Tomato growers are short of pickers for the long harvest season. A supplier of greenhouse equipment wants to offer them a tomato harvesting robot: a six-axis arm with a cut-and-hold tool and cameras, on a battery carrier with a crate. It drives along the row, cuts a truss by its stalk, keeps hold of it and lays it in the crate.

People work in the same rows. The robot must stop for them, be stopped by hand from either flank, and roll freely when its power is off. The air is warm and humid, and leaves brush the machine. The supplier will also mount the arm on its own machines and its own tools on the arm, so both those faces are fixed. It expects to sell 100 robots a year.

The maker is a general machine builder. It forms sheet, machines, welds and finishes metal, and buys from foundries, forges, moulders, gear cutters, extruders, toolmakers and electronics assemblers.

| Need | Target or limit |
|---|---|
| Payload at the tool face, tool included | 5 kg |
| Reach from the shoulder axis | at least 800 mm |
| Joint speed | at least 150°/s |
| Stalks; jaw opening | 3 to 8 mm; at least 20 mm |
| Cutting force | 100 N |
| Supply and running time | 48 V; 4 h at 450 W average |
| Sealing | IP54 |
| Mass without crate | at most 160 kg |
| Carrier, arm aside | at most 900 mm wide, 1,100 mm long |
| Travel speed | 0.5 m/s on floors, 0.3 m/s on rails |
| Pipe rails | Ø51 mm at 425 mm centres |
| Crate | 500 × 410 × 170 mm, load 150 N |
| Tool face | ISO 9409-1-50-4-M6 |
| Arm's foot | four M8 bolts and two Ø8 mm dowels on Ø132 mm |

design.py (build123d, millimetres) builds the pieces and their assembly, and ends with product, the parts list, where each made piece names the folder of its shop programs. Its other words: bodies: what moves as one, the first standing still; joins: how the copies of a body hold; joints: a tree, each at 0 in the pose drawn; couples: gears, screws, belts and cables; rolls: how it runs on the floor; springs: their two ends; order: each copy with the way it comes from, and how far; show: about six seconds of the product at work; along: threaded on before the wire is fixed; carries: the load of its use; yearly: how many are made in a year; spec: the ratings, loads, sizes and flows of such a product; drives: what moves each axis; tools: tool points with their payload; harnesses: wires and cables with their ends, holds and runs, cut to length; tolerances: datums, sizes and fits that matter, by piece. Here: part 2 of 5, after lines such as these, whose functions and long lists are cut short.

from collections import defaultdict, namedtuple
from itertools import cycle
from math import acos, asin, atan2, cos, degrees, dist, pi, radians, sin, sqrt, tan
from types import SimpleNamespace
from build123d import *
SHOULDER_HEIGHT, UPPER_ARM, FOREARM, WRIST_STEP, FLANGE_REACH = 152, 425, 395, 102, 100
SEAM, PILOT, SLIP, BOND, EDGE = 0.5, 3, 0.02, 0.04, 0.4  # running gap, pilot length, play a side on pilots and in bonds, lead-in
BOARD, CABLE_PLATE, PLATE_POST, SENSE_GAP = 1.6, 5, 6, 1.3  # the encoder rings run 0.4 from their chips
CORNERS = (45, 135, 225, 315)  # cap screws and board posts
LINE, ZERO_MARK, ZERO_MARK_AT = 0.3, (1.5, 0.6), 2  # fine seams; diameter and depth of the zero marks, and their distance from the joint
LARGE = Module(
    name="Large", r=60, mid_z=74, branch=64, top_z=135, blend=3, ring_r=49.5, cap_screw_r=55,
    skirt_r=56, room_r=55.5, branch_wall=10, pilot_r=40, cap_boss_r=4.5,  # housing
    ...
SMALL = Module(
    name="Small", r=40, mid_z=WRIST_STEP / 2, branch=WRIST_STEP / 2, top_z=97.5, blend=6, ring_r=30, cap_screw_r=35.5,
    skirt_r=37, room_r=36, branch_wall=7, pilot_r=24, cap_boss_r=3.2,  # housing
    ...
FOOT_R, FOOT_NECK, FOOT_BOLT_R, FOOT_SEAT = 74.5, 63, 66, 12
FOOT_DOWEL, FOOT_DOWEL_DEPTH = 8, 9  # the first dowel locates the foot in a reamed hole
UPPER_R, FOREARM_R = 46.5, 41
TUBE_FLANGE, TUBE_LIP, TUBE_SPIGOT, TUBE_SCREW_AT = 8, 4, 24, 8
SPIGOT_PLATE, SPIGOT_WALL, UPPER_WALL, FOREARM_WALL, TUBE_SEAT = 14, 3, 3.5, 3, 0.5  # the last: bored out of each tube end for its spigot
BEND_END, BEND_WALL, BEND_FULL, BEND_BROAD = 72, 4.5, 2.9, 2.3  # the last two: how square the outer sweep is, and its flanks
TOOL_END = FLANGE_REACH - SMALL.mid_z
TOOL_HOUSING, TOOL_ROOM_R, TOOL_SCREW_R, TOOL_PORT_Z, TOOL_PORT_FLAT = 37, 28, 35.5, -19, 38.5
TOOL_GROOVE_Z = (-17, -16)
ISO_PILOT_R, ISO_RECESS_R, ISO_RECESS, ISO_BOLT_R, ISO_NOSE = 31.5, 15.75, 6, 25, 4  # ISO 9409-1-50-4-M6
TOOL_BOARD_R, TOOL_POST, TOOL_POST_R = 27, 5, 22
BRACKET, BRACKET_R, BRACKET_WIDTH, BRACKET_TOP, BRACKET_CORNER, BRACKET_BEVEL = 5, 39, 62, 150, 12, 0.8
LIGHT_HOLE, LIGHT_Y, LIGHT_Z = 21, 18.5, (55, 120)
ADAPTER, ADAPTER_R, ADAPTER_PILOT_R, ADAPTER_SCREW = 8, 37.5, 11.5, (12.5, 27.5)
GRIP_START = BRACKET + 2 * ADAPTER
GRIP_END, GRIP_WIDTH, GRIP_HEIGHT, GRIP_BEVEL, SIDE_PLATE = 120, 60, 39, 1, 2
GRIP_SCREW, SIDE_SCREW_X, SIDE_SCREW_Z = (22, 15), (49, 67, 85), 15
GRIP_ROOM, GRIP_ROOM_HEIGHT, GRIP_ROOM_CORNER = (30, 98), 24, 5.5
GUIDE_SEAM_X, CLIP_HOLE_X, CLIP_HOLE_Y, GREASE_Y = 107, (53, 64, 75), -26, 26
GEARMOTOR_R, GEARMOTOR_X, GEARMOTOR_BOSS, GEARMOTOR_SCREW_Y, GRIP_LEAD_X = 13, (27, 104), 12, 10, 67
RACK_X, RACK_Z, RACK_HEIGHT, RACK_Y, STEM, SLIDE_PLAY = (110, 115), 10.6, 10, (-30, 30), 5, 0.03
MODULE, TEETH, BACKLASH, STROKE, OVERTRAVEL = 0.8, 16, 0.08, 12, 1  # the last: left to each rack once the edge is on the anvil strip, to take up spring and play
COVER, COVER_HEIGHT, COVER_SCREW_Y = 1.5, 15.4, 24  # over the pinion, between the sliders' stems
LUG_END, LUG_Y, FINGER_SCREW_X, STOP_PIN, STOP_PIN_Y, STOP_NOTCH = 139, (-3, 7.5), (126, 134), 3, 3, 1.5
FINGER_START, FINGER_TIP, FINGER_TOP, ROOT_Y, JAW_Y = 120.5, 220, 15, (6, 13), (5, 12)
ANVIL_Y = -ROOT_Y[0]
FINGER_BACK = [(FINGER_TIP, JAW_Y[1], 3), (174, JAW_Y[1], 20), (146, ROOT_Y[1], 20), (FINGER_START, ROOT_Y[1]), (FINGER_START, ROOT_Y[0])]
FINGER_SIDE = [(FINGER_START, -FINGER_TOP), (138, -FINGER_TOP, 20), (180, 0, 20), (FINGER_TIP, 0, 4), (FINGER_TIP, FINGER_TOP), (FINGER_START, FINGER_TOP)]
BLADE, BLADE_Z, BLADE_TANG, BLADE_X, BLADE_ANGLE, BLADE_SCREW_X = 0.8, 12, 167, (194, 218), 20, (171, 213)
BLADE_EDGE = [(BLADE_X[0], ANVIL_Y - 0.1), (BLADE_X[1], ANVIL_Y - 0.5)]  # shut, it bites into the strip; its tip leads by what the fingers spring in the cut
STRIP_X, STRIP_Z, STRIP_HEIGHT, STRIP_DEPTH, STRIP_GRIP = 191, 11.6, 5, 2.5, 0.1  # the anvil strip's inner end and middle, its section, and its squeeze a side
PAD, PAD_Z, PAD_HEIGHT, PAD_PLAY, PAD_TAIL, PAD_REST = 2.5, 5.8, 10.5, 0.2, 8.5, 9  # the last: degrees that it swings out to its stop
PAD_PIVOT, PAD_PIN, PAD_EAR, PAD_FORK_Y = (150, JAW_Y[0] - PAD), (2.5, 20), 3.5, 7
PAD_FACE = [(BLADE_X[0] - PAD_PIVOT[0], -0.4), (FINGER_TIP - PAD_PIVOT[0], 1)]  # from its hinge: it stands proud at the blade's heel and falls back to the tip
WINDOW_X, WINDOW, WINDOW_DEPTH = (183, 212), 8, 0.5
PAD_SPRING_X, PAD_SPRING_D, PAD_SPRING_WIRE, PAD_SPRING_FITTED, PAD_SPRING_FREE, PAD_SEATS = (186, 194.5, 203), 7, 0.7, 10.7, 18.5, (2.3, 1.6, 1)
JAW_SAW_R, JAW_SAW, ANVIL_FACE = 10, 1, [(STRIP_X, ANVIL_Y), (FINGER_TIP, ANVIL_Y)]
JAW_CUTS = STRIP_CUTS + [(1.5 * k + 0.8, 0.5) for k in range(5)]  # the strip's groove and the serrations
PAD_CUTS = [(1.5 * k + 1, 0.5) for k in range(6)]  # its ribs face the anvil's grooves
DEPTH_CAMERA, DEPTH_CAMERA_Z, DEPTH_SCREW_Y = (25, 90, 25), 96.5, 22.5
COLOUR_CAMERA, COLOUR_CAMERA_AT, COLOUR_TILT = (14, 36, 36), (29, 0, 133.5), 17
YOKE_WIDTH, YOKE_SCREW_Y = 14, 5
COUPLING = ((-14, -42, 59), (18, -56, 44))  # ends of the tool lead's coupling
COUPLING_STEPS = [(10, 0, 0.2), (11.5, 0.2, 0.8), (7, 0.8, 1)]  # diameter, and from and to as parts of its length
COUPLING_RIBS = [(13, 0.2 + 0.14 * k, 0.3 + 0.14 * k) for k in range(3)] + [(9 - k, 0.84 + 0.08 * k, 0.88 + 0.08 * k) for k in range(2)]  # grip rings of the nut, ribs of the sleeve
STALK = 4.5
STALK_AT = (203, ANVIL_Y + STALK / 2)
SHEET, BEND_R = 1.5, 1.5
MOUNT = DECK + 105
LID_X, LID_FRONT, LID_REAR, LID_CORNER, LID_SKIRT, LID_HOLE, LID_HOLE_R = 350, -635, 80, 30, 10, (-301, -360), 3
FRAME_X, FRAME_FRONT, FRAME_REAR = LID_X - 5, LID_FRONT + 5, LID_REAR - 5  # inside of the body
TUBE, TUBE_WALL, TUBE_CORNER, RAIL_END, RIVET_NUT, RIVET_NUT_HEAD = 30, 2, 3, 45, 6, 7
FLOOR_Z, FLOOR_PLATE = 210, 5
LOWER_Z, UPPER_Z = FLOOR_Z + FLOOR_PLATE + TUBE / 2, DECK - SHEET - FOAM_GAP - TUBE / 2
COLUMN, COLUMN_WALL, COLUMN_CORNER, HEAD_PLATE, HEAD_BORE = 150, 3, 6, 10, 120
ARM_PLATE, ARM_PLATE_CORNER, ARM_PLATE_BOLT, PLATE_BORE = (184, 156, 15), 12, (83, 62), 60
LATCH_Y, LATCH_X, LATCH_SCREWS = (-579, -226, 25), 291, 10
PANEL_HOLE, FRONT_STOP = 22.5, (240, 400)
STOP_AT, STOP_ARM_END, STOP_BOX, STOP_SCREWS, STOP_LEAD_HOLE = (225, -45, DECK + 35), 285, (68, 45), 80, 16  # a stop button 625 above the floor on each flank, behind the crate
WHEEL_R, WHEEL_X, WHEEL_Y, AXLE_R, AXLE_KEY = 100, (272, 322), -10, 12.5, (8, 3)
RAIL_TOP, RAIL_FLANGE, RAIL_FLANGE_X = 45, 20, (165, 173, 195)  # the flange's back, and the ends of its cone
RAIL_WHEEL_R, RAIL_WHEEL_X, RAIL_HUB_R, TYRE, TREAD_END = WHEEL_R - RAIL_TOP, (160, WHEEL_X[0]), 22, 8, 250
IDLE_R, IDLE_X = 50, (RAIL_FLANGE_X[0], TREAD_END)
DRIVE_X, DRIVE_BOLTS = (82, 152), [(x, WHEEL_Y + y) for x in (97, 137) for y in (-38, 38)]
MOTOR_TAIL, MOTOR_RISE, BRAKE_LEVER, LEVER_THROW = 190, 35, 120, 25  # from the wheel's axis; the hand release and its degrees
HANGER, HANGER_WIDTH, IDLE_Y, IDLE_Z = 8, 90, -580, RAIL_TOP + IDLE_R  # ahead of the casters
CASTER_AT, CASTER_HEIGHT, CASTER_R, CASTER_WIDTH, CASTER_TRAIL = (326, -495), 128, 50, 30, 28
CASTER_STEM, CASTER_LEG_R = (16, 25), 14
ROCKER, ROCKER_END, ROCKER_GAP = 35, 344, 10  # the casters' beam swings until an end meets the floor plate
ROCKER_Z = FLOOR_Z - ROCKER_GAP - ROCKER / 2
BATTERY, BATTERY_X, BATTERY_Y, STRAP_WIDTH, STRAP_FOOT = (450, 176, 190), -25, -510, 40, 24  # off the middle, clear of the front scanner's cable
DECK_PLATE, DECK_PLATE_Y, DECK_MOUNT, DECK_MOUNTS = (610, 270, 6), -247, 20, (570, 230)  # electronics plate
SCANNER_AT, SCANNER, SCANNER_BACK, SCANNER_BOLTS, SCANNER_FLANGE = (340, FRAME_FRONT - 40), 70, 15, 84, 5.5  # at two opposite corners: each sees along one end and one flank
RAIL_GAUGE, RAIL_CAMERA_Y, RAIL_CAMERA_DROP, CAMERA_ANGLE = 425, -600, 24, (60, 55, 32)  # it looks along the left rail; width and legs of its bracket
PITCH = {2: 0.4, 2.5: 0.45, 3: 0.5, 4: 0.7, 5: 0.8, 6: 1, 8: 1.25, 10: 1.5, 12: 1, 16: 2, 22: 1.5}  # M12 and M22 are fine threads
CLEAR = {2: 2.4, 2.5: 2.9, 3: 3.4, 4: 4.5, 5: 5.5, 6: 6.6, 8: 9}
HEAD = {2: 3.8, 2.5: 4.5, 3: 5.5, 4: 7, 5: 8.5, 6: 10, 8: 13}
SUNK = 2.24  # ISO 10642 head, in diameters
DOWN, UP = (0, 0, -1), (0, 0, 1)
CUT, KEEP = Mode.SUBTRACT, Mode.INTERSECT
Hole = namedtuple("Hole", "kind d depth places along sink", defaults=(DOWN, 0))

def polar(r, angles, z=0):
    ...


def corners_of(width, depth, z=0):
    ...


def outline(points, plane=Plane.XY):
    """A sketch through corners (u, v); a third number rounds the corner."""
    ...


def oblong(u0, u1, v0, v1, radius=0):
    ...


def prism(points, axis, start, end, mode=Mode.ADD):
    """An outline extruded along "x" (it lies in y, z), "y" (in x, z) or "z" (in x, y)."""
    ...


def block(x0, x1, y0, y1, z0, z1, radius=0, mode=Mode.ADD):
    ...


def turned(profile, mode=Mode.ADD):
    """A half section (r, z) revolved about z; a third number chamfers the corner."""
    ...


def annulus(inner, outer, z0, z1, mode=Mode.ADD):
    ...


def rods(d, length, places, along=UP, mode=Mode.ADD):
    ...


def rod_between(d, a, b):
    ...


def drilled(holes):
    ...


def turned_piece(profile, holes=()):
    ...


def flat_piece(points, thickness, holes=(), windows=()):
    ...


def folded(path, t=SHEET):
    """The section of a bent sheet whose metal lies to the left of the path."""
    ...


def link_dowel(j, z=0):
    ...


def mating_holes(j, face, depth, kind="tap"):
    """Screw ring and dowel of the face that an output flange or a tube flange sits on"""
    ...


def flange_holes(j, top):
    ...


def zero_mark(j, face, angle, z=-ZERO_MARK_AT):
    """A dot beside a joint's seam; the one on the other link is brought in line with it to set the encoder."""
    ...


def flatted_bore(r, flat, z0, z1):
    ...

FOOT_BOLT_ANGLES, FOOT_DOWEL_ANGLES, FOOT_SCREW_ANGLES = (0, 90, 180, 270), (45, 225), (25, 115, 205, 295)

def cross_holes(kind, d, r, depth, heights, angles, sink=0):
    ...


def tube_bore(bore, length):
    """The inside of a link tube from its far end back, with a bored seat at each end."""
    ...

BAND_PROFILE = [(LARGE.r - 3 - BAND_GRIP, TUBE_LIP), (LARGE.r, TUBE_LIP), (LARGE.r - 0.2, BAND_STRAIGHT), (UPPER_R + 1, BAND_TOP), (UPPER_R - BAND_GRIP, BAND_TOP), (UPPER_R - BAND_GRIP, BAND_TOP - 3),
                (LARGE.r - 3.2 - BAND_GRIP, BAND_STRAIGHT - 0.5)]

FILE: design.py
def make_band():
    """The grey collar over the tube flange's screws."""
    return turned_piece(BAND_PROFILE)


FOREARM_LENGTH = FOREARM - BEND_END - SMALL.branch
FOREARM_SPIGOT_R, FOREARM_SCREW_AT, FOREARM_SCREW_ANGLES = FOREARM_R - FOREARM_WALL + TUBE_SEAT - BOND, 14, (90, 270)
FOREARM_TUBE_PROFILE = [(SMALL.r, 0), (FOREARM_R, 8), (FOREARM_R, FOREARM_LENGTH), *tube_bore(FOREARM_R - FOREARM_WALL, FOREARM_LENGTH)]
# The wrist's spigot slides dry into the tube, and comes out again when six cross screws on the far side are taken out
WRIST_SPIGOT_R, WRIST_SPIGOT_BORE_R, WRIST_SCREW_AT = FOREARM_SPIGOT_R + BOND - SLIP, 27, 10
WRIST_SCREW_ANGLES = [360 * (k + 0.25) / SMALL.bolts for k in range(-3, 3)]
FOREARM_TUBE_HOLES = [hole for z, angles in ((WRIST_SCREW_AT, WRIST_SCREW_ANGLES), (FOREARM_LENGTH - FOREARM_SCREW_AT, FOREARM_SCREW_ANGLES))
                      for hole in cross_holes("drill", CLEAR[3], FOREARM_R, FOREARM_WALL + 1, [z], angles, SUNK * 3)]
FOREARM_SPIGOT_PROFILE = [(SMALL.pilot_r - 3, -PILOT, EDGE), (SMALL.pilot_r - SLIP, -PILOT, EDGE), (SMALL.pilot_r - SLIP, 0), (WRIST_SPIGOT_R, 0), (WRIST_SPIGOT_R, TUBE_SPIGOT, 1),
                          (WRIST_SPIGOT_R - SPIGOT_WALL, TUBE_SPIGOT), (WRIST_SPIGOT_R - SPIGOT_WALL, SPIGOT_PLATE), (WRIST_SPIGOT_BORE_R, SPIGOT_PLATE, 1),
                          (WRIST_SPIGOT_BORE_R, SPIGOT_WALL), (SMALL.pilot_r - 3, SPIGOT_WALL, 1)]
FOREARM_SPIGOT_HOLES = [flange_holes(SMALL, SPIGOT_PLATE)[0], Hole("blind", SMALL.dowel + 0.1, SMALL.dowel + 2, link_dowel(SMALL), UP),
                        *cross_holes("tap", 3, WRIST_SPIGOT_R, WRIST_SPIGOT_R - WRIST_SPIGOT_BORE_R + 0.3, [WRIST_SCREW_AT], WRIST_SCREW_ANGLES)]
BEND_Z = -LARGE.branch  # the forearm's axis lies in the plane of J1
BEND_BORE_R = FOREARM_R - FOREARM_WALL - BEND_WALL
BEND_FACE_HOLES, BEND_MARK = mating_holes(LARGE, Plane.XY, LARGE.branch_wall), zero_mark(LARGE, Plane.XY, 180)
BEND_CROSS_HOLES = [Hole("tap", 3, BEND_WALL + 0.5, [(BEND_END + FOREARM_SCREW_AT, side * FOREARM_SPIGOT_R, BEND_Z)], (0, -side, 0)) for side in (1, -1)]


def make_forearm_tube():
    return turned_piece(FOREARM_TUBE_PROFILE, FOREARM_TUBE_HOLES)


def make_forearm_spigot():
    return turned_piece(FOREARM_SPIGOT_PROFILE, FOREARM_SPIGOT_HOLES)


def bend_loft(wall=0):
    """Sections that fan from the elbow's face to the forearm tube."""
    sections = []
    for angle in range(0, 91, 15):
        c, s = cos(radians(angle)), sin(radians(angle))
        inner = Vector(BEND_END - (BEND_END - LARGE.r) * c, 0, (BEND_Z + FOREARM_R) * s)
        outer, flank = (Vector(BEND_END, 0, 0) + Vector(-(BEND_END + LARGE.r) * c, 0, (BEND_Z - FOREARM_R) * s) / (c**n + s**n) ** (1 / n) for n in (BEND_FULL, BEND_BROAD))
        across = inner - outer
        plane = Plane((inner + outer) / 2, x_dir=across, z_dir=across.cross(Vector(0, 1, 0)))
        sections.append(Wire([Edge.make_ellipse(across.length / 2 - wall, min((inner - flank).length, across.length) / 2 - wall, plane)]))
    return Solid.make_loft(sections)


def bend_room(stock=0, reach=1):
    with BuildPart() as room:
        add(bend_loft(BEND_WALL))
        block(-100, BEND_END - BEND_WALL, -100, 100, -200, -LARGE.branch_wall, mode=KEEP)
        annulus(0, LARGE.pilot_r - stock, -LARGE.branch_wall - 1, reach)
        rods(2 * BEND_BORE_R, TUBE_SPIGOT + BEND_WALL + 1 + reach, [(BEND_END - BEND_WALL - 1, 0, BEND_Z)], (1, 0, 0))
    return room.part


def make_forearm_bend():
    with BuildPart() as piece:
        add(bend_loft())
        rods(2 * FOREARM_SPIGOT_R, TUBE_SPIGOT, [(BEND_END, 0, BEND_Z)], (1, 0, 0))
        chamfer(piece.edges().sort_by(Axis.X)[-1], 1)
        add(bend_room(), mode=CUT)
        Cone(LARGE.pilot_r, LARGE.pilot_r + EDGE, EDGE, align=(Align.CENTER, Align.CENTER, Align.MAX), mode=CUT)
        drilled([*BEND_FACE_HOLES, *BEND_CROSS_HOLES, BEND_MARK])
    return piece.part


SOCKET_ANGLE, BUTTON_ANGLE, BUTTON_Z = 0, 90, -29
TOOL_SCREW_ANGLES = (60, 120, 180, 240, 300, 360)
TOOL_HOUSING_PROFILE = [(TOOL_ROOM_R, -TOOL_HOUSING, EDGE), (SMALL.r, -TOOL_HOUSING, EDGE), (SMALL.r, 0, EDGE), (SMALL.pilot_r, 0, EDGE), (SMALL.pilot_r, -4), (TOOL_ROOM_R, -4)]
TOOL_HOUSING_HOLES = [*mating_holes(SMALL, Plane.XY, 7.5, "blind tap"), zero_mark(SMALL, Plane.XY, 0), Hole("blind tap", 3, 7.5, polar(TOOL_SCREW_R, TOOL_SCREW_ANGLES, -TOOL_HOUSING), UP)]
TOOL_PORTS = {angle: cross_holes("flat", d + 3, SMALL.r, SMALL.r - TOOL_PORT_FLAT, [z], [angle]) + cross_holes("tap", d, TOOL_PORT_FLAT, TOOL_PORT_FLAT - TOOL_ROOM_R + 1, [z], [angle])
              for angle, d, z in ((SOCKET_ANGLE, 12, TOOL_PORT_Z), (BUTTON_ANGLE, 8, BUTTON_Z))}
TOOL_FLANGE_PROFILE = [(0, -TOOL_END + ISO_RECESS), (ISO_RECESS_R, -TOOL_END + ISO_RECESS), (ISO_RECESS_R, -TOOL_END, EDGE), (ISO_PILOT_R, -TOOL_END, EDGE), (ISO_PILOT_R, -TOOL_END + ISO_NOSE),
                       (SMALL.r, -TOOL_END + ISO_NOSE, 0.6), (SMALL.r, -TOOL_HOUSING, EDGE), (TOOL_ROOM_R - SLIP, -TOOL_HOUSING), (TOOL_ROOM_R - SLIP, -TOOL_HOUSING + 1.5, EDGE), (0, -TOOL_HOUSING + 1.5)]
TOOL_BOARD_Z, TOOL_POST_ANGLES = -TOOL_HOUSING + 1.5 + TOOL_POST, (20, 160, 270)
TOOL_FLANGE_HOLES = [Hole("blind tap", 6, 9.5, polar(ISO_BOLT_R, CORNERS, -TOOL_END), UP), Hole("ream", 6, 6, polar(ISO_BOLT_R, [0], -TOOL_END), UP),
                     Hole("drill", CLEAR[3], TOOL_END - TOOL_HOUSING - ISO_NOSE, polar(TOOL_SCREW_R, TOOL_SCREW_ANGLES, -TOOL_END + ISO_NOSE), UP),
                     Hole("flat", 6, 4, polar(TOOL_SCREW_R, TOOL_SCREW_ANGLES, -TOOL_END + ISO_NOSE), UP),
                     Hole("blind tap", 2.5, 6.5, polar(TOOL_POST_R, TOOL_POST_ANGLES, -TOOL_HOUSING + 1.5))]


def make_tool_housing():
    with BuildPart() as piece:
        turned(TOOL_HOUSING_PROFILE)
        annulus(SMALL.r - LINE, SMALL.r, *TOOL_GROOVE_Z, CUT)
        drilled(TOOL_HOUSING_HOLES + TOOL_PORTS[SOCKET_ANGLE] + TOOL_PORTS[BUTTON_ANGLE])
    return piece.part


def make_tool_flange():
    return turned_piece(TOOL_FLANGE_PROFILE, TOOL_FLANGE_HOLES)


def make_tool_board():
    return turned_piece(oblong(0, TOOL_BOARD_R, 0, BOARD), [Hole("drill", 2.7, BOARD, polar(TOOL_POST_R, TOOL_POST_ANGLES, BOARD)), Hole("drill", 16, BOARD, polar(TOOL_BOARD_R, [BUTTON_ANGLE], BOARD))])


def make_tool_socket():
    return turned_piece([(0, -7), (6, -7, EDGE), (6, 0), (7.3, 0), (7.3, 3, EDGE), (6, 3), (6, 11, EDGE), (0, 11)])


def make_teach_button():
    return turned_piece([(0, -6), (4, -6, EDGE), (4, 0), (5.3, 0), (5.3, 1.6, 0.3), (3.6, 1.6), (3.6, 1), (3.2, 1), (3.2, 1.8, 0.3), (0, 1.8)])


# ---------------------------------------------------------------- Tool

FORWARD, BACK = (1, 0, 0), (-1, 0, 0)


BRACKET_OUTLINE = [(-BRACKET_WIDTH / 2, 0), (BRACKET_WIDTH / 2, 0), (BRACKET_WIDTH / 2, BRACKET_TOP, BRACKET_CORNER), (-BRACKET_WIDTH / 2, BRACKET_TOP, BRACKET_CORNER)]
BRACKET_CUT_HOLES = [Hole("drill", 2 * ISO_RECESS_R + 0.5, BRACKET, [(0, 0, BRACKET)]), Hole("drill", CLEAR[6], BRACKET, polar(ISO_BOLT_R, CORNERS, BRACKET)),
                     Hole("drill", LIGHT_HOLE, BRACKET, [(side * LIGHT_Y, z, BRACKET) for side in (-1, 1) for z in LIGHT_Z])]
BRACKET_HOLES = [Hole("drill", 6.1, BRACKET, [(0, ISO_BOLT_R, BRACKET)]), Hole("drill", CLEAR[3], BRACKET, [(side * DEPTH_SCREW_Y, DEPTH_CAMERA_Z, BRACKET) for side in (-1, 1)]),
                 Hole("tap", 3, BRACKET, [(side * YOKE_SCREW_Y, COLOUR_CAMERA_AT[2], BRACKET) for side in (-1, 1)]), Hole("blind", 2, 3, [(BRACKET_R, 0, BRACKET / 2)], BACK)]


def make_camera_bracket():
    with BuildPart() as piece:
        prism(BRACKET_OUTLINE, "z", 0, BRACKET)
        annulus(0, BRACKET_R, 0, BRACKET)
        fillet(piece.edges().filter_by(Axis.Z).filter_by_position(Axis.Y, 1, BRACKET_R), BRACKET)
        chamfer(piece.edges().group_by(Axis.Z)[-1], BRACKET_BEVEL)
        drilled(BRACKET_CUT_HOLES + BRACKET_HOLES)
    return piece.part


ADAPTER_PROFILE = [(8, -2 * BRACKET, EDGE), (ISO_RECESS_R - SLIP, -2 * BRACKET, EDGE), (ISO_RECESS_R - SLIP, 0), (ADAPTER_R, 0, EDGE), (ADAPTER_R, ADAPTER, EDGE),
                   (ADAPTER_PILOT_R - SLIP, ADAPTER), (ADAPTER_PILOT_R - SLIP, ADAPTER + PILOT, EDGE), (8, ADAPTER + PILOT, EDGE)]
ADAPTER_HOLES = [Hole("drill", CLEAR[6], ADAPTER, polar(ISO_BOLT_R, CORNERS, ADAPTER), sink=SUNK * 6), Hole("drill", 6.1, ADAPTER, [(0, ISO_BOLT_R, ADAPTER)]),
                 Hole("tap", 4, ADAPTER, corners_of(2 * ADAPTER_SCREW[0], 2 * ADAPTER_SCREW[1], ADAPTER))]
GRIPPER_FLANGE_PROFILE = oblong(ADAPTER_PILOT_R, ADAPTER_R, 0, ADAPTER, 0.5)
GRIPPER_FLANGE_HOLES = [Hole("drill", CLEAR[4], ADAPTER, ADAPTER_HOLES[2].places), Hole("flat", 8, 4, ADAPTER_HOLES[2].places),
                        Hole("drill", CLEAR[4], ADAPTER, corners_of(2 * GRIP_SCREW[0], 2 * GRIP_SCREW[1]), UP, SUNK * 4)]


def make_adapter():
    return turned_piece(ADAPTER_PROFILE, ADAPTER_HOLES)


def make_gripper_flange():
    return turned_piece(GRIPPER_FLANGE_PROFILE, GRIPPER_FLANGE_HOLES)


def t_slot(side, play=SLIDE_PLAY, end=GRIP_END + 1):
    """The section of a slider's guide, above (side 1) or below the pinion."""
    back, front, head, stem = RACK_X[0] - play, RACK_X[1] + play, RACK_HEIGHT / 2 + play, STEM / 2 + play
    half = [(back, head), (front, head), (front, stem), (end, stem)]
    return [(x, side * RACK_Z + z) for x, z in half + [(x, -z) for x, z in half[::-1]]]


GRIP_ROOM_OUTLINE = oblong(*GRIP_ROOM, -GRIP_ROOM_HEIGHT / 2, GRIP_ROOM_HEIGHT / 2, GRIP_ROOM_CORNER)
PINION_WELL_X, STOP_PIN_X = RACK_X[0] - 1, sum(RACK_X) / 2
GEARMOTOR_SCREWS = Hole("drill", CLEAR[3], 3, [(PINION_WELL_X - 2, side * GEARMOTOR_SCREW_Y, 0) for side in (-1, 1)], BACK)
GRIPPER_BODY_HOLES = [
    Hole("flat", 2 * GEARMOTOR_R + 1, GEARMOTOR_X[1] - GRIP_START, [(GRIP_START, 0, 0)], FORWARD),
    Hole("blind tap", 4, 10, [(GRIP_START, y, z) for y, z, _ in corners_of(2 * GRIP_SCREW[0], 2 * GRIP_SCREW[1])], FORWARD),
    Hole("flat", HEAD[3] + 0.4, GRIP_END - COVER - PINION_WELL_X + 2, [(GRIP_END - COVER, side * GEARMOTOR_SCREW_Y, 0) for side in (-1, 1)], BACK),
    Hole("flat", 15, GRIP_END - PINION_WELL_X, [(GRIP_END, 0, 0)], BACK),
    Hole("ream", GEARMOTOR_BOSS, PINION_WELL_X - GEARMOTOR_X[1], [(PINION_WELL_X, 0, 0)], BACK),
    GEARMOTOR_SCREWS,
    Hole("blind tap", 2, 5.5, [(GRIP_END - COVER, side * COVER_SCREW_Y, 0) for side in (-1, 1)], BACK),
    Hole("blind tap", 2, 4, [(x, CLIP_HOLE_Y, GRIP_HEIGHT / 2) for x in CLIP_HOLE_X]),
    *[Hole("blind tap", 2, 5.5, [(x, side * GRIP_WIDTH / 2, z) for x in SIDE_SCREW_X for z in (-SIDE_SCREW_Z, SIDE_SCREW_Z)], (0, -side, 0)) for side in (-1, 1)],
    *[Hole("ream", STOP_PIN, 4.5, [(STOP_PIN_X, side * STOP_PIN_Y, side * GRIP_HEIGHT / 2)], (0, 0, -side)) for side in (-1, 1)],
]


def make_gripper_body():
    with BuildPart() as piece:
        block(GRIP_START, GRIP_END, -GRIP_WIDTH / 2, GRIP_WIDTH / 2, -GRIP_HEIGHT / 2, GRIP_HEIGHT / 2)
        chamfer(piece.edges().filter_by(Axis.Y).group_by(Axis.X)[-1], GRIP_BEVEL)
        for opening in (GRIP_ROOM_OUTLINE, t_slot(1), t_slot(-1), oblong(GRIP_END - COVER, GRIP_END, -RACK_Z, RACK_Z)):
            prism(opening, "y", -GRIP_WIDTH, GRIP_WIDTH, CUT)
        drilled(GRIPPER_BODY_HOLES)
    return piece.part


COVER_OUTLINE = oblong(0.2 - GRIP_WIDTH / 2, GRIP_WIDTH / 2 - 0.2, -COVER_HEIGHT / 2, COVER_HEIGHT / 2, 0.5)
COVER_HOLES = [Hole("drill", CLEAR[2], COVER, [(side * COVER_SCREW_Y, 0, COVER) for side in (-1, 1)], sink=SUNK * 2)]


def make_pinion_cover():
    """With the sliders, which fill their slots, it shuts the teeth in with their food-grade grease."""
    return flat_piece(COVER_OUTLINE, COVER, COVER_HOLES)


SIDE_PLATE_HOLES = [Hole("drill", CLEAR[2], SIDE_PLATE, [(x, z, SIDE_PLATE) for x in SIDE_SCREW_X for z in (-SIDE_SCREW_Z, SIDE_SCREW_Z)], sink=SUNK * 2)]
SIDE_PLATE_OUTLINE, SIDE_PLATE_SLOTS = oblong(GRIP_START, GRIP_END, -GRIP_HEIGHT / 2, GRIP_HEIGHT / 2, 1), [t_slot(side, 0.3) for side in (1, -1)]
LEAD_GROMMET_R = 3.2


def make_side_plate(holes=()):
    with BuildPart() as piece:
        add(flat_piece(SIDE_PLATE_OUTLINE, SIDE_PLATE, [*SIDE_PLATE_HOLES, *holes], SIDE_PLATE_SLOTS))
        with Locations((GUIDE_SEAM_X, 0, SIDE_PLATE)):
            Box(LINE, GRIP_HEIGHT, 2 * LINE, mode=CUT)
    return piece.part


def make_lead_plate():
    return make_side_plate([Hole("drill", 2 * LEAD_GROMMET_R, SIDE_PLATE, [(GRIP_LEAD_X, 0, SIDE_PLATE)])])


GEARMOTOR_HOLES = [Hole("blind tap", 3, 6, [(GEARMOTOR_X[1], side * GEARMOTOR_SCREW_Y, 0) for side in (-1, 1)], BACK)]
MOTOR_SHAFT_R, MOTOR_FLAT = 3, 1
PINION_BORE_R = MOTOR_SHAFT_R + BOND  # the flat drives it and retaining compound keeps it on


def make_gearmotor():
    with BuildPart() as piece:
        rods(2 * GEARMOTOR_R, GEARMOTOR_X[1] - GEARMOTOR_X[0], [(GEARMOTOR_X[0], 0, 0)], FORWARD)
        rods(GEARMOTOR_BOSS - 2 * SLIP, 2, [(GEARMOTOR_X[1], 0, 0)], FORWARD)
        drilled([*GEARMOTOR_HOLES, Hole("drill", 2 * MOTOR_SHAFT_R + 0.06, 12, [(GEARMOTOR_X[1] + 2, 0, 0)], BACK)])
    return piece.part


def make_gearmotor_shaft():
    with BuildPart() as piece:
        annulus(0, MOTOR_SHAFT_R, GEARMOTOR_X[1] - 10, RACK_X[1])
        block(MOTOR_SHAFT_R - MOTOR_FLAT, 5, -5, 5, RACK_X[0], RACK_X[1], mode=CUT)
    return piece.part


PITCH_R = MODULE * TEETH / 2


def make_pinion():
    base, root, tip = PITCH_R * cos(radians(20)), PITCH_R - 1.25 * MODULE, PITCH_R + MODULE
    involute = lambda r: tan(acos(min(base / r, 1))) - acos(min(base / r, 1))
    half = lambda r: ((pi * MODULE / 2 - BACKLASH) / (2 * PITCH_R) + involute(PITCH_R) - involute(r)) * 180 / pi
    at = lambda r, k, side: polar(r, [360 * k / TEETH + side * half(r)])[0]
    with BuildPart() as piece:
        with BuildSketch():
            with BuildLine():
                for k in range(TEETH):
                    for side in (-1, 1):
                        ThreePointArc(at(base, k, side), at(PITCH_R, k, side), at(tip, k, side))
                    Line(at(tip, k, -1), at(tip, k, 1))
                    Polyline(at(base, k, 1), at(root, k, 1), at(root, k + 1, -1), at(base, k + 1, -1))
            make_face()
        extrude(amount=RACK_X[1] - RACK_X[0], dir=UP)
        flatted_bore(PINION_BORE_R, MOTOR_FLAT, 0, RACK_X[1] - RACK_X[0])
    return piece.part


RACK_GAPS = [k * pi * MODULE for k in range(-7, 3)]
SLIDER_PLAN = [(RACK_X[0], RACK_Y[0]), (GRIP_END - 0.5, RACK_Y[0]), (GRIP_END - 0.5, LUG_Y[0], 1), (LUG_END, LUG_Y[0], 1), (LUG_END, LUG_Y[1], 1),
               (GRIP_END - 0.5, LUG_Y[1], 1), (GRIP_END - 0.5, RACK_Y[1]), (RACK_X[0], RACK_Y[1])]
STOP_NOTCH_Y = (STOP_PIN_Y - STOP_PIN / 2 - STROKE, STOP_PIN_Y + STOP_PIN / 2 + OVERTRAVEL)
GREASE_PORT = Hole("blind tap", 2, 5, [(GRIP_END - 0.5, GREASE_Y, RACK_Z)], BACK, SUNK * 2)
SLIDER_HOLES = [Hole("tap", 3, LUG_Y[1] - LUG_Y[0], [(x, LUG_Y[1], RACK_Z) for x in FINGER_SCREW_X], (0, -1, 0)),
                GREASE_PORT, Hole("drill", 2 - PITCH[2], GRIP_END - RACK_X[0], GREASE_PORT.places, BACK)]


def make_rack_slider():
    flank = lambda z: pi * MODULE / 4 + BACKLASH / 2 - (z - PITCH_R) * tan(radians(20))
    tip, root = PITCH_R - MODULE, PITCH_R + 1.25 * MODULE
    with BuildPart() as piece:
        prism(t_slot(1, 0, LUG_END), "y", *RACK_Y)
        prism(SLIDER_PLAN, "z", 0, GRIP_HEIGHT, KEEP)
        block(*RACK_X, *STOP_NOTCH_Y, RACK_Z + RACK_HEIGHT / 2 - STOP_NOTCH, GRIP_HEIGHT, mode=CUT)
        for y in RACK_GAPS:
            prism([(y - flank(tip), tip), (y + flank(tip), tip), (y + flank(root), root), (y - flank(root), root)], "x", *RACK_X, CUT)
        drilled(SLIDER_HOLES)
    return piece.part


def lug_groove(side):
    return oblong(FINGER_START - 5, LUG_END + 3, side * RACK_Z - STEM / 2 - 0.03, side * RACK_Z + STEM / 2 + 0.03, 2.2)


def finger_holes(side):
    return [Hole("drill", CLEAR[3], ROOT_Y[1] - ROOT_Y[0], [(x, side * ROOT_Y[1], side * RACK_Z) for x in FINGER_SCREW_X], (0, -side, 0), SUNK * 3)]


def finger_plan(side):
    """The blade finger (side 1) has an ear for the pressure plate's hinge; the anvil's face is straight."""
    x, crest = PAD_PIVOT[0], PAD_PIVOT[1] - PAD_EAR
    eared = [(x - 7, ROOT_Y[0], 6.2), (x - 3, crest, 2.5), (x + 3, crest, 2.5), (x + 7, JAW_Y[0], 6.2), (FINGER_TIP, JAW_Y[0])]
    return [(u, side * v, *radius) for u, v, *radius in FINGER_BACK] + (eared if side > 0 else [(FINGER_TIP, ANVIL_Y)])


def finger_blank(side):
    prism(finger_plan(side), "z", -FINGER_TOP, FINGER_TOP)
    prism(FINGER_SIDE, "y", -GRIP_WIDTH, GRIP_WIDTH, KEEP)
    prism(lug_groove(side), "y", -LUG_Y[1], LUG_Y[1], CUT)
    drilled(finger_holes(side))


def saw_line(face, side, depth):
    """The way of a slitting saw's centre along a face, given by its two ends, that looks toward +y (side 1) or -y."""
    start, end = map(Vector, face)
    out = Vector(UP).cross(end - start).normalized() * side * (JAW_SAW_R - depth)
    return start + out, end + out


def saw_cuts(cuts, face, side):
    for z, depth in cuts:
        start, end = saw_line(face, side, depth)
        with BuildSketch(Plane.XY.offset(z)) as cut:
            SlotCenterPoint(end, start, 2 * JAW_SAW_R)
        extrude(cut.sketch, JAW_SAW, dir=UP, mode=CUT)


# The pressure plate's origin is on its hinge; its face lies on the stalk.
PAD_WAY = (Vector(PAD_FACE[1]) - Vector(PAD_FACE[0])).normalized()
PAD_OFFSET = Vector(PAD_FACE[0]).cross(PAD_WAY).Z
PAD_ANGLE = degrees(asin(PAD_WAY.Y) + atan2(PAD_PIVOT[1] - STALK_AT[1], STALK_AT[0] - PAD_PIVOT[0]) - asin((PAD_OFFSET + STALK / 2) / dist(PAD_PIVOT, STALK_AT)))
PAD_PLACE = Pos(*PAD_PIVOT, PAD_Z - PAD_HEIGHT / 2) * Rot(0, 0, -PAD_ANGLE)
PAD_LENGTH = FINGER_TIP - PAD_PIVOT[0]

PAD_SPRINGS = [(x, round(JAW_Y[0] - seat - (x - PAD_PIVOT[0] - PAD_SPRING_D / 2) * tan(radians(PAD_ANGLE)), 2), PAD_Z) for x, seat in zip(PAD_SPRING_X, PAD_SEATS)]  # their ends on the plate
PAD_FORK = oblong(PAD_PIVOT[0] - PAD_TAIL - 4, PAD_PIVOT[0] + 14, PAD_Z - PAD_HEIGHT / 2 - PAD_PLAY, PAD_Z + PAD_HEIGHT / 2 + PAD_PLAY, 3.2)
PAD_PIN_HOLE = Hole("ream", *PAD_PIN, [(*PAD_PIVOT, FINGER_TOP)])
BLADE_SCREW_Y = sum(JAW_Y) / 2
WINDOWS = [oblong(x - WINDOW / 2, x + WINDOW / 2, PAD_Z - WINDOW / 2, PAD_Z + WINDOW / 2, 1.6) for x in WINDOW_X]
BLADE_FINGER_HOLES = [PAD_PIN_HOLE, Hole("blind tap", 2, 6.5, [(x, BLADE_SCREW_Y, BLADE_Z) for x in BLADE_SCREW_X]),
                      *[Hole("flat", PAD_SPRING_D + 0.5, y + PAD_SPRING_FITTED - JAW_Y[0], [(x, JAW_Y[0], z)], (0, 1, 0)) for x, y, z in PAD_SPRINGS]]


def make_blade_finger():
    with BuildPart() as piece:
        finger_blank(1)
        block(BLADE_TANG - 0.3, FINGER_TIP, 0, ROOT_Y[1], BLADE_Z, FINGER_TOP, mode=CUT)
        prism(PAD_FORK, "y", ANVIL_Y, PAD_FORK_Y, CUT)
        for window in WINDOWS:
            prism(window, "y", JAW_Y[1] - WINDOW_DEPTH, ROOT_Y[1], CUT)
        drilled(BLADE_FINGER_HOLES)
    return piece.part


def make_anvil_finger():
    with BuildPart() as piece:
        finger_blank(-1)
        saw_cuts(JAW_CUTS, ANVIL_FACE, 1)
    return piece.part


def make_anvil_strip():
    """Polyurethane, 95 Shore A: the motor drives the edge into it until it stalls. It reaches 2 past the edge on both sides, where the guides' play allows 1.2. When worn it is pulled out and turned."""
    with BuildPart() as piece:
        block(STRIP_X, FINGER_TIP, ANVIL_Y - STRIP_DEPTH, ANVIL_Y, STRIP_Z - STRIP_HEIGHT / 2, STRIP_Z + STRIP_HEIGHT / 2)
    return piece.part


BLADE_OUTLINE = [*BLADE_EDGE, (BLADE_X[1], JAW_Y[1], 1), (BLADE_TANG, JAW_Y[1], 1), (BLADE_TANG, JAW_Y[0], 1), (BLADE_X[0], JAW_Y[0], 3)]
BLADE_HOLES = [Hole("drill", CLEAR[2], BLADE, [(x, BLADE_SCREW_Y, BLADE) for x in BLADE_SCREW_X])]


def make_blade():
    heel, tip = map(Vector, BLADE_EDGE)
    section = Plane(heel, x_dir=Vector(UP).cross(tip - heel), z_dir=tip - heel)
    with BuildPart() as piece:
        prism(BLADE_OUTLINE, "z", 0, BLADE)
        extrude(outline([(-1, -tan(radians(BLADE_ANGLE))), (3, 3 * tan(radians(BLADE_ANGLE))), (-1, 2 * BLADE)], section), (tip - heel).length + 1, both=True, mode=CUT)
        drilled(BLADE_HOLES)
    return piece.part


PAD_HEEL = round(1 + (PAD_FORK_Y - PAD_PIVOT[1] - 1 - (PAD_TAIL - 1) * sin(radians(PAD_REST))) / cos(radians(PAD_REST)), 2)  # the tail's rounded corner stops on the finger
PAD_OUTLINE = [(-PAD_TAIL, -PAD, 1), (3, -PAD, 2), (7, 0, 4.2), PAD_FACE[0], (*PAD_FACE[1], 0.5), (PAD_LENGTH, PAD), (7, PAD, 4.2), (3, PAD_HEEL, 2), (-PAD_TAIL, PAD_HEEL, 1)]
PAD_HOLES = [Hole("ream", PAD_PIN[0] + 0.05, PAD_HEIGHT, [(0, 0, PAD_HEIGHT)]),
             *[Hole("flat", PAD_SPRING_D + 0.5, seat, [(x - PAD_PIVOT[0], PAD, PAD_HEIGHT / 2)], (0, -1, 0)) for x, seat in zip(PAD_SPRING_X, PAD_SEATS)]]


def make_pressure_plate():
    """A serrated lever under the blade, which closes to 2.1 or less all along the edge, so that what is cut is held. It presses a 3 mm stalk with about 20 N, and gives way to one of 8 mm."""
    with BuildPart() as piece:
        prism(PAD_OUTLINE, "z", 0, PAD_HEIGHT)
        saw_cuts(PAD_CUTS, PAD_FACE, -1)
        drilled(PAD_HOLES)
    return piece.part


def make_plate_spring():
    """Its ends are closed and ground. It is worked at every cut, and the plate lands on the finger before its coils meet"""
    return turned_piece(oblong(PAD_SPRING_D / 2 - PAD_SPRING_WIRE, PAD_SPRING_D / 2, 0, PAD_SPRING_FITTED))


DEPTH_CAMERA_HOLES = [Hole("blind tap", 3, 4, [(side * DEPTH_SCREW_Y, 0, 0) for side in (-1, 1)], UP)]
DEPTH_GLASS, DEPTH_LENSES = (84, 19, 1), ((-33, 9), (-9, 11), (18, 9), (32, 6))


def make_depth_camera():
    depth, width, height = DEPTH_CAMERA
    with BuildPart() as piece:
        with BuildSketch():
            SlotOverall(width, height)
        extrude(amount=depth)
        fillet(piece.edges().group_by(Axis.Z)[0], 4)
        fillet(piece.edges().group_by(Axis.Z)[-1], 1.5)
        with BuildSketch(Plane.XY.offset(depth)):
            SlotOverall(*DEPTH_GLASS[:2])
        extrude(amount=-DEPTH_GLASS[2], mode=CUT)
        prism(oblong(-1.7, 1.7, 7.5, 16.5, 1.5), "x", -width / 2, -width / 2 + 7, CUT)  # USB-C
        drilled(DEPTH_CAMERA_HOLES)
    return piece.part


def make_depth_camera_glass():
    with BuildPart() as piece:
        with BuildSketch():
            SlotOverall(*DEPTH_GLASS[:2])
        extrude(amount=DEPTH_GLASS[2])
        drilled([Hole("flat", d, 0.6, [(x, 0, DEPTH_GLASS[2])]) for x, d in DEPTH_LENSES])
    return piece.part


COLOUR_CAMERA_HOLES = [Hole("blind tap", 3, 6, [(0, side * COLOUR_CAMERA[1] / 2, 0)], (0, -side, 0)) for side in (-1, 1)]


def make_colour_camera():
    with BuildPart() as piece:
        Box(*COLOUR_CAMERA)
        fillet(piece.edges(), 1)
        with BuildSketch(Plane.YZ.offset(COLOUR_CAMERA[0] / 4)):  # the seam of its front cover
            Rectangle(*COLOUR_CAMERA[1:])
            RectangleRounded(COLOUR_CAMERA[1] - 2 * LINE, COLOUR_CAMERA[2] - 2 * LINE, 1 - LINE, mode=CUT)
        extrude(amount=LINE, mode=CUT)
        drilled([*COLOUR_CAMERA_HOLES, Hole("flat", 5, 2.5, [(COLOUR_CAMERA[0] / 2, 0, 0)], BACK, 9)])
    return piece.part


YOKE_HALF, YOKE_PIVOT = COLOUR_CAMERA[1] / 2 + SHEET, COLOUR_CAMERA_AT[0] - BRACKET
YOKE_PATH = [(-YOKE_HALF, YOKE_PIVOT + 5), (-YOKE_HALF, 0), (YOKE_HALF, 0), (YOKE_HALF, YOKE_PIVOT + 5)]
YOKE_HOLES = [Hole("drill", CLEAR[3], SHEET, [(side * YOKE_SCREW_Y, 0, 0) for side in (-1, 1)], UP),
              *[Hole("drill", CLEAR[3], SHEET, [(side * YOKE_HALF, 0, YOKE_PIVOT)], (-side, 0, 0)) for side in (-1, 1)]]


def make_camera_yoke():
    with BuildPart() as piece:
        prism(folded(YOKE_PATH), "y", -YOKE_WIDTH / 2, YOKE_WIDTH / 2)
        drilled(YOKE_HOLES)
    return piece.part


LEAD_SEAT = (-TOOL_END - TOOL_PORT_Z, 0, TOOL_PORT_FLAT + 3)
TOOL_LEAD_HOLES = [Hole("tap", 12, 9, [LEAD_SEAT], UP)]


def make_tool_lead():
    """A moulded lead: angled M12 plug, a short cable, and the coupling for the gripper."""
    x, _, z = LEAD_SEAT
    start, end = map(Vector, COUPLING)
    way = (end - start).normalized()
    with BuildPart() as piece:
        rods(15, 22, [LEAD_SEAT])
        fillet(piece.edges().sort_by(Axis.Z)[-1], 3)
        rods(9, 18, [(x, 0, z + 14)], (0, -1, 0))
        with BuildLine() as cable:
            Spline((x, -17, z + 14), start + way, tangents=((0, -1, 0), way))
        with BuildSketch(Plane((x, -17, z + 14), z_dir=(0, -1, 0))):
            Circle(2.5)
        sweep(path=cable.line)
        for d, a, b in COUPLING_STEPS + COUPLING_RIBS:
            rod_between(d, tuple(start + (end - start) * a), tuple(start + (end - start) * b))
        drilled(TOOL_LEAD_HOLES)
    return piece.part


WRAP_R, TIE, TIE_WIDTH = 5, 1.2, 4.8
UPPER_TIES, FOREARM_TIES = (156, 275), (81, 218)  # from the shoulder's and the elbow's axis


def make_tube_tie(r):
    """A cable tie round a link tube and the wrapped camera cables, which lie toward +x."""
    centre = r + TIE + WRAP_R
    with BuildPart() as piece:
        annulus(r, r + TIE, -TIE_WIDTH / 2, TIE_WIDTH / 2)
        rods(2 * (WRAP_R + TIE) - 0.2, TIE_WIDTH, [(centre, 0, -TIE_WIDTH / 2)])
        rods(2 * WRAP_R, TIE_WIDTH, [(centre + 0.05, 0, -TIE_WIDTH / 2)], mode=CUT)
        with PolarLocations(r + 2.6, 1, 130):
            Box(4.5, 7, 7)
    return piece.part


# Fruit: x, y, z and diameter, from the gripped end of the stalk; and x, y and diameter on the crate's floor
TRUSS = [(0, -3, -17, 24), (13, 7, -18, 23), (21, -3, -38, 28), (19, -7, -63, 28), (31, 10, -65, 22), (22, -6, -90, 28), (35, 9, -90, 24), (27, -7, -116, 27), (41, 8, -116, 24), (38, -2, -137, 23)]
RIPE = [(-108, 163, 31), (-132, 118, 26), (-150, 85, 32), (-96, 90, 25), (-29, 119, 31), (-7, 93, 36), (-10, 142, 29), (-52, 134, 25), (25, 74, 36), (59, 88, 36),
        (101, 165, 38), (98, 124, 38), (101, 65, 32), (137, 77, 40), (48, 150, 24), (52, 176, 22), (150, 172, 24), (-143, 48, 29), (-55, 52, 25), (-214, 52, 22)]
GREEN = [(-85, 131, 27), (24, 172, 25), (178, 160, 22), (195, 122, 24), (207, 165, 25), (218, 100, 27)]
GREEN_STALKS = [[(-85, 131, 20), (-49, 155, 30), (-41, 151, 72), (-41, 151, 101)], [(-45, 153, 51), (-59, 152, 82)], [(-49, 155, 30), (24, 172, 16)],
                [(24, 172, 18), (34, 171, 46), (62, 178, 55), (92, 184, 49), (178, 160, 16)], [(195, 122, 18), (155, 96, 40), (122, 97, 48), (113, 97, 87), (99, 97, 124), (84, 98, 139)]]


def make_stalk():
    with BuildPart() as piece:
        rods(STALK, BLADE_Z + 9, [(*STALK_AT, BLADE_Z - 0.2)], DOWN)
    return piece.part


def make_truss():
    with BuildPart() as piece:
        for *centre, d in TRUSS:
            with Locations(tuple(centre)):
                Sphere(d / 2)
        add(TRUSS_PLACE.inverse() * TOOL * make_stalk(), mode=CUT)
    return piece.part


def make_picked_fruit(fruit, stalks=()):
    """Trusses lying in the crate: the fruit, joined by their stalks."""
    centres = [(x, y, d / 2) for x, y, d in fruit]
    with BuildPart() as piece:
        for centre in centres:
            with Locations(centre):
                Sphere(centre[2])
        for k, centre in enumerate(centres[1:], 1):
            nearest = min(centres[:k], key=lambda other: dist(other, centre))
            if not stalks or dist(centre, nearest) < 45:
                rod_between(4, centre, nearest)
        for stalk in stalks:
            for k, (a, b) in enumerate(zip(stalk, stalk[1:])):
                rod_between(4.5 - 0.2 * k, tuple(Vector(a) + (Vector(a) - Vector(b)).normalized()), b)
    return piece.part


# ---------------------------------------------------------------- Carrier


def square_tube(size, wall, corner, z0, z1, holes=()):
    with BuildPart() as piece:
        block(-size / 2, size / 2, -size / 2, size / 2, z0, z1, corner)
        block(wall - size / 2, size / 2 - wall, wall - size / 2, size / 2 - wall, z0, z1, corner - wall, CUT)
        drilled(holes)
    return piece.part


def pairs(centres):
    return [c + side * LATCH_SCREWS / 2 for c in centres for side in (-1, 1)]


# Frame members lie along z; the screws of body and latches go into rivet nuts in their +x wall
SPAN = FRAME_X - TUBE
MEMBERS = {
    "side_rail": (FRAME_FRONT + BEND_R, RAIL_END, [Hole("drill", RIVET_NUT, TUBE_WALL, [(TUBE / 2, 0, z) for z in pairs(LATCH_Y)], BACK, RIVET_NUT_HEAD)]),
    "front_member": (-SPAN, SPAN, [Hole("drill", RIVET_NUT, TUBE_WALL, [(TUBE / 2, 0, z) for z in pairs((-LATCH_X, LATCH_X))], BACK, RIVET_NUT_HEAD)]),
    "cross_member": (-SPAN, SPAN, []),
    "frame_post": (LOWER_Z + TUBE / 2, UPPER_Z - TUBE / 2, []),
    "stop_arm": (COLUMN / 2, STOP_ARM_END, [Hole("drill", RIVET_NUT, TUBE_WALL, [(TUBE / 2, 0, STOP_AT[0] + side * STOP_SCREWS / 2) for side in (-1, 1)], BACK, RIVET_NUT_HEAD),
                                            Hole("drill", STOP_LEAD_HOLE, TUBE_WALL, [(TUBE / 2, 0, STOP_AT[0])], BACK)]),
}


def make_member(kind):
    return square_tube(TUBE, TUBE_WALL, TUBE_CORNER, *MEMBERS[kind])


COLUMN_Z = (FLOOR_Z + FLOOR_PLATE, MOUNT - ARM_PLATE[2] - HEAD_PLATE)
REAR_SCREWS = [(x, z) for x in (-50, 50) for z in (LOWER_Z + 10, UPPER_Z)]
COLUMN_WINDOW, COLUMN_WINDOW_Z = 50, 430  # the arm cable's way in
COLUMN_HOLES = [Hole("drill", RIVET_NUT, COLUMN_WALL, [(x, COLUMN / 2, z) for x, z in REAR_SCREWS], (0, -1, 0), RIVET_NUT_HEAD),
                Hole("drill", COLUMN_WINDOW, COLUMN_WALL, [(0, -COLUMN / 2, COLUMN_WINDOW_Z)], (0, 1, 0)),
                *[Hole("drill", PANEL_HOLE, COLUMN_WALL, [(side * COLUMN / 2, *STOP_AT[1:])], (-side, 0, 0)) for side in (-1, 1)]]


def make_column():
    return square_tube(COLUMN, COLUMN_WALL, COLUMN_CORNER, *COLUMN_Z, COLUMN_HOLES)


ARM_PLATE_OUTLINE = oblong(-ARM_PLATE[0] / 2, ARM_PLATE[0] / 2, -ARM_PLATE[1] / 2, ARM_PLATE[1] / 2, ARM_PLATE_CORNER)
HEAD_PLATE_HOLES = [Hole("tap", 8, HEAD_PLATE, corners_of(2 * ARM_PLATE_BOLT[0], 2 * ARM_PLATE_BOLT[1], HEAD_PLATE))]
ARM_PLATE_HOLES = [Hole("drill", CLEAR[8], ARM_PLATE[2], corners_of(2 * ARM_PLATE_BOLT[0], 2 * ARM_PLATE_BOLT[1], ARM_PLATE[2])),
                   Hole("tap", 8, ARM_PLATE[2], polar(FOOT_BOLT_R, FOOT_BOLT_ANGLES, ARM_PLATE[2])),
                   Hole("ream", FOOT_DOWEL, 8, polar(FOOT_BOLT_R, [a + 90 for a in FOOT_DOWEL_ANGLES], ARM_PLATE[2]))]


def bored_plate(thickness, bore, holes):
    return flat_piece(ARM_PLATE_OUTLINE, thickness, [Hole("drill", bore, thickness, [(0, 0, thickness)]), *holes])


def make_head_plate():
    return bored_plate(HEAD_PLATE, HEAD_BORE, HEAD_PLATE_HOLES)


def make_arm_plate():
    return bored_plate(ARM_PLATE[2], PLATE_BORE, ARM_PLATE_HOLES)


def both_sides(points, z):
    return [(side * p[0], p[1], z) for side in (1, -1) for p in points]


BODY_CORNER = LID_CORNER - 3
MOUNT_PLACES = [(x, DECK_PLATE_Y + y) for x, y, _ in corners_of(*DECK_MOUNTS)]
STRAP_SCREW_X = BATTERY[0] / 2 + STRAP_FOOT - 9
FLOOR_GROMMET_R, FLOOR_GROMMETS = 13, {"front scanner": (235, -575), "front range": (280, -560), "rear scanner": (-230, 50), "rear range": (-185, 50), "rail camera": (-290, -545)}
SCANNERS = [Pos(*at, FLOOR_Z) * Rot(0, 0, angle) * Pos(0, SCANNER / 2 - SCANNER_BACK)
            for at, angle in ((SCANNER_AT, 45), ((-SCANNER_AT[0], FRAME_FRONT + FRAME_REAR - SCANNER_AT[1]), 225))]
SCANNER_SCREWS = [(*tuple((spot * Pos(side * SCANNER_BOLTS / 2, 0)).position)[:2], FLOOR_PLATE) for spot in SCANNERS for side in (-1, 1)]
# The rail camera's bracket has its origin on the floor plate's underside, in the plane of the camera's back.
CAMERA_ANGLE_PATH = [(CAMERA_ANGLE[1], 0), (0, 0), (0, -CAMERA_ANGLE[2])]
CAMERA_ANGLE_HOLES = [Hole("drill", CLEAR[3], SHEET, both_sides([(DEPTH_SCREW_Y, CAMERA_ANGLE[1] - 10)], -SHEET), UP),
                      Hole("drill", CLEAR[3], SHEET, both_sides([(DEPTH_SCREW_Y, SHEET)], -RAIL_CAMERA_DROP), (0, -1, 0))]
FLOOR_X, FLOOR_FRONT, FLOOR_REAR = FRAME_X - 0.5, FRAME_FRONT + 0.5, FRAME_REAR - 0.5


def scanner_ear(spot, end_y, side_x):
    """The corner of the floor plate that reaches out over a scanner, from the plate's end to its side."""
    a, b = ((spot * Pos(side * (SCANNER_BOLTS / 2 + 10), -14)).position for side in (-1, 1))
    return [(a.X + a.Y - end_y, end_y), (a.X, a.Y, 8), (b.X, b.Y, 8), (side_x, b.X + b.Y - side_x)]


FLOOR_OUTLINE = [*scanner_ear(SCANNERS[0], FLOOR_FRONT, FLOOR_X), (FLOOR_X, FLOOR_REAR - BODY_CORNER), (FLOOR_X - BODY_CORNER, FLOOR_REAR),
                 *scanner_ear(SCANNERS[1], FLOOR_REAR, -FLOOR_X), (-FLOOR_X, FLOOR_FRONT, 2)]
FLOOR_CUT_HOLES = [Hole("drill", CLEAR[8], FLOOR_PLATE, both_sides(DRIVE_BOLTS, FLOOR_PLATE)),
                   Hole("drill", 2 * FLOOR_GROMMET_R, FLOOR_PLATE, [*both_sides([(sum(DRIVE_X) / 2, WHEEL_Y)], FLOOR_PLATE), *[(*at, FLOOR_PLATE) for at in FLOOR_GROMMETS.values()]])]
FLOOR_HOLES = [Hole("tap", 5, FLOOR_PLATE, [(x, y, FLOOR_PLATE) for x, y in MOUNT_PLACES] + [(BATTERY_X + side * STRAP_SCREW_X, BATTERY_Y, FLOOR_PLATE) for side in (1, -1)]),
               Hole("tap", 4, FLOOR_PLATE, SCANNER_SCREWS),
               Hole("tap", 3, FLOOR_PLATE, [(x - RAIL_GAUGE / 2, y + RAIL_CAMERA_Y, FLOOR_PLATE) for x, y, _ in CAMERA_ANGLE_HOLES[0].places])]


def make_floor_plate():
    return flat_piece(FLOOR_OUTLINE, FLOOR_PLATE, FLOOR_CUT_HOLES + FLOOR_HOLES)


def make_camera_angle():
    with BuildPart() as piece:
        prism(folded(CAMERA_ANGLE_PATH), "x", -CAMERA_ANGLE[0] / 2, CAMERA_ANGLE[0] / 2)
        drilled(CAMERA_ANGLE_HOLES)
    return piece.part


HANGER_OUTLINE = [(-HANGER_WIDTH / 2, FLOOR_Z - IDLE_Z), (-22, -28, 18), (22, -28, 18), (HANGER_WIDTH / 2, FLOOR_Z - IDLE_Z)]


def make_axle_hanger():
    return flat_piece(HANGER_OUTLINE, HANGER, [Hole("drill", 2 * AXLE_BODY_R + 0.4, HANGER, [(0, 0, HANGER)])])


AXLE_BODY_R, AXLE_END, END_PLAY = 15, IDLE_X[1] + 0.3, 0.3
AXLE_PROFILE = [(r, side * z, *c) for side in (-1, 1)
                for r, z, *c in ((0, AXLE_END), (AXLE_R - 0.1, AXLE_END, 1), (AXLE_R - 0.1, IDLE_X[0] - END_PLAY), (AXLE_BODY_R, IDLE_X[0] - END_PLAY))[::-side]]
AXLE_HOLES = [Hole("blind tap", 8, 16, [(0, 0, side * AXLE_END)], (0, 0, -side)) for side in (-1, 1)]


def make_idle_axle():
    return turned_piece(AXLE_PROFILE, AXLE_HOLES)


def flange(r):
    """The guiding flange of a wheel whose tread has this radius."""
    back, rim, tread = RAIL_FLANGE_X
    return [(r + RAIL_FLANGE, back, 1), (r + RAIL_FLANGE, rim), (r, tread)]


TYRE_SEAT_R = RAIL_WHEEL_R - TYRE
IDLE_WHEEL_PROFILE = [(AXLE_R, IDLE_X[0], 1), *flange(IDLE_R), (IDLE_R, IDLE_X[1], 2), (AXLE_R, IDLE_X[1], 1)]
RAIL_WHEEL_PROFILE = [(AXLE_R, RAIL_WHEEL_X[0], 1), (RAIL_HUB_R, RAIL_WHEEL_X[0], 1), (RAIL_HUB_R, RAIL_FLANGE_X[0]), *flange(RAIL_WHEEL_R), (TYRE_SEAT_R - BOND, RAIL_FLANGE_X[2]),
                      (TYRE_SEAT_R - BOND, TREAD_END, 1), (RAIL_HUB_R, TREAD_END), (RAIL_HUB_R, RAIL_WHEEL_X[1], 1), (AXLE_R, RAIL_WHEEL_X[1], 1)]


def keyway(z0, z1):
    block(0, AXLE_R + AXLE_KEY[1] + 0.3, -AXLE_KEY[0] / 2, AXLE_KEY[0] / 2, z0, z1, mode=CUT)  # DIN 6885, 8 x 7


def make_idle_wheel():
    return turned_piece(IDLE_WHEEL_PROFILE)


def make_rail_tyre():
    """Polyurethane, to drive and brake on wet pipe."""
    return turned_piece(oblong(TYRE_SEAT_R, RAIL_WHEEL_R, RAIL_FLANGE_X[2], TREAD_END))


def make_rail_wheel():
    with BuildPart() as piece:
        turned(RAIL_WHEEL_PROFILE)
        keyway(*RAIL_WHEEL_X)
    return piece.part


def make_floor_wheel():
    inner, outer = WHEEL_X
    with BuildPart() as piece:
        turned([(AXLE_R, inner, 1), (WHEEL_R, inner, 5), (WHEEL_R, outer, 5), (AXLE_R, outer, 1)])
        for face in WHEEL_X:
            turned(oblong(28, WHEEL_R - 24, face - 18, face + 18, 4), CUT)
        keyway(*WHEEL_X)
    return piece.part


END_WASHER = 3


def make_end_washer():
    return turned_piece(oblong(CLEAR[8] / 2, 18, 0, END_WASHER))


DRIVE_HALF = (DRIVE_X[1] - DRIVE_X[0]) / 2
DRIVE_HOLES = [Hole("blind tap", 8, 16, [(x - sum(DRIVE_X) / 2, y - WHEEL_Y, FLOOR_Z - WHEEL_R) for x, y in DRIVE_BOLTS])]


def make_drive_unit():
    """Angle gearbox with its motor, brake and encoder; its keyed shaft leaves to either side"""
    with BuildPart() as piece:
        prism([(-50, -50, 20), (50, -50, 20), (50, FLOOR_Z - WHEEL_R), (-50, FLOOR_Z - WHEEL_R)], "x", -DRIVE_HALF, DRIVE_HALF)
        prism(oblong(-30, 30, MOTOR_RISE - 30, MOTOR_RISE + 30, 8), "y", -MOTOR_TAIL, -50)
        drilled([*DRIVE_HOLES, Hole("drill", 2 * AXLE_BODY_R + 0.1, 2 * DRIVE_HALF, [(DRIVE_HALF, 0, 0)], BACK), Hole("drill", 12.1, 10.1, [(0, -MOTOR_TAIL, MOTOR_RISE)], (0, 1, 0))])
    return piece.part


def make_brake_lever():
    """The drive unit's hand release, reached from the flank. Lifted, its cam latches the brake open, and the carrier can be pushed without power"""
    with BuildPart() as piece:
        turned([(0, -10), (6, -10), (6, 0.1), (14, 0.1), (14, 14, 1), (0, 14)])
        rods(8, BRAKE_LEVER, [(0, 0, 8)], FORWARD)
        with Locations((BRAKE_LEVER, 0, 8)):
            Sphere(10)
    return piece.part


def make_drive_shaft():
    with BuildPart() as piece:
        turned([(0, DRIVE_X[0] - 3), (19, DRIVE_X[0] - 3), (19, DRIVE_X[0] - 0.1), (AXLE_BODY_R, DRIVE_X[0] - 0.1), (AXLE_BODY_R, DRIVE_X[1] + 0.1), (19, DRIVE_X[1] + 0.1),
                (19, RAIL_WHEEL_X[0]), (AXLE_R - SLIP, RAIL_WHEEL_X[0]), (AXLE_R - SLIP, WHEEL_X[1] - 0.5, 1), (0, WHEEL_X[1] - 0.5)])
        block(0, AXLE_R + AXLE_KEY[1], SLIP - AXLE_KEY[0] / 2, AXLE_KEY[0] / 2 - SLIP, RAIL_WHEEL_X[0] + 10, WHEEL_X[1] - 6)
        drilled(DRIVE_SHAFT_HOLES)
    return piece.part


DRIVE_SHAFT_HOLES = [Hole("blind tap", 8, 16, [(0, 0, WHEEL_X[1] - 0.5)])]
CASTER_LEG = ROCKER_Z - ROCKER / 2 - CASTER_HEIGHT
CASTER_LEG_HOLES = [Hole("blind tap", CASTER_STEM[0], CASTER_STEM[1] + 1, [(0, 0, 0)], UP)]
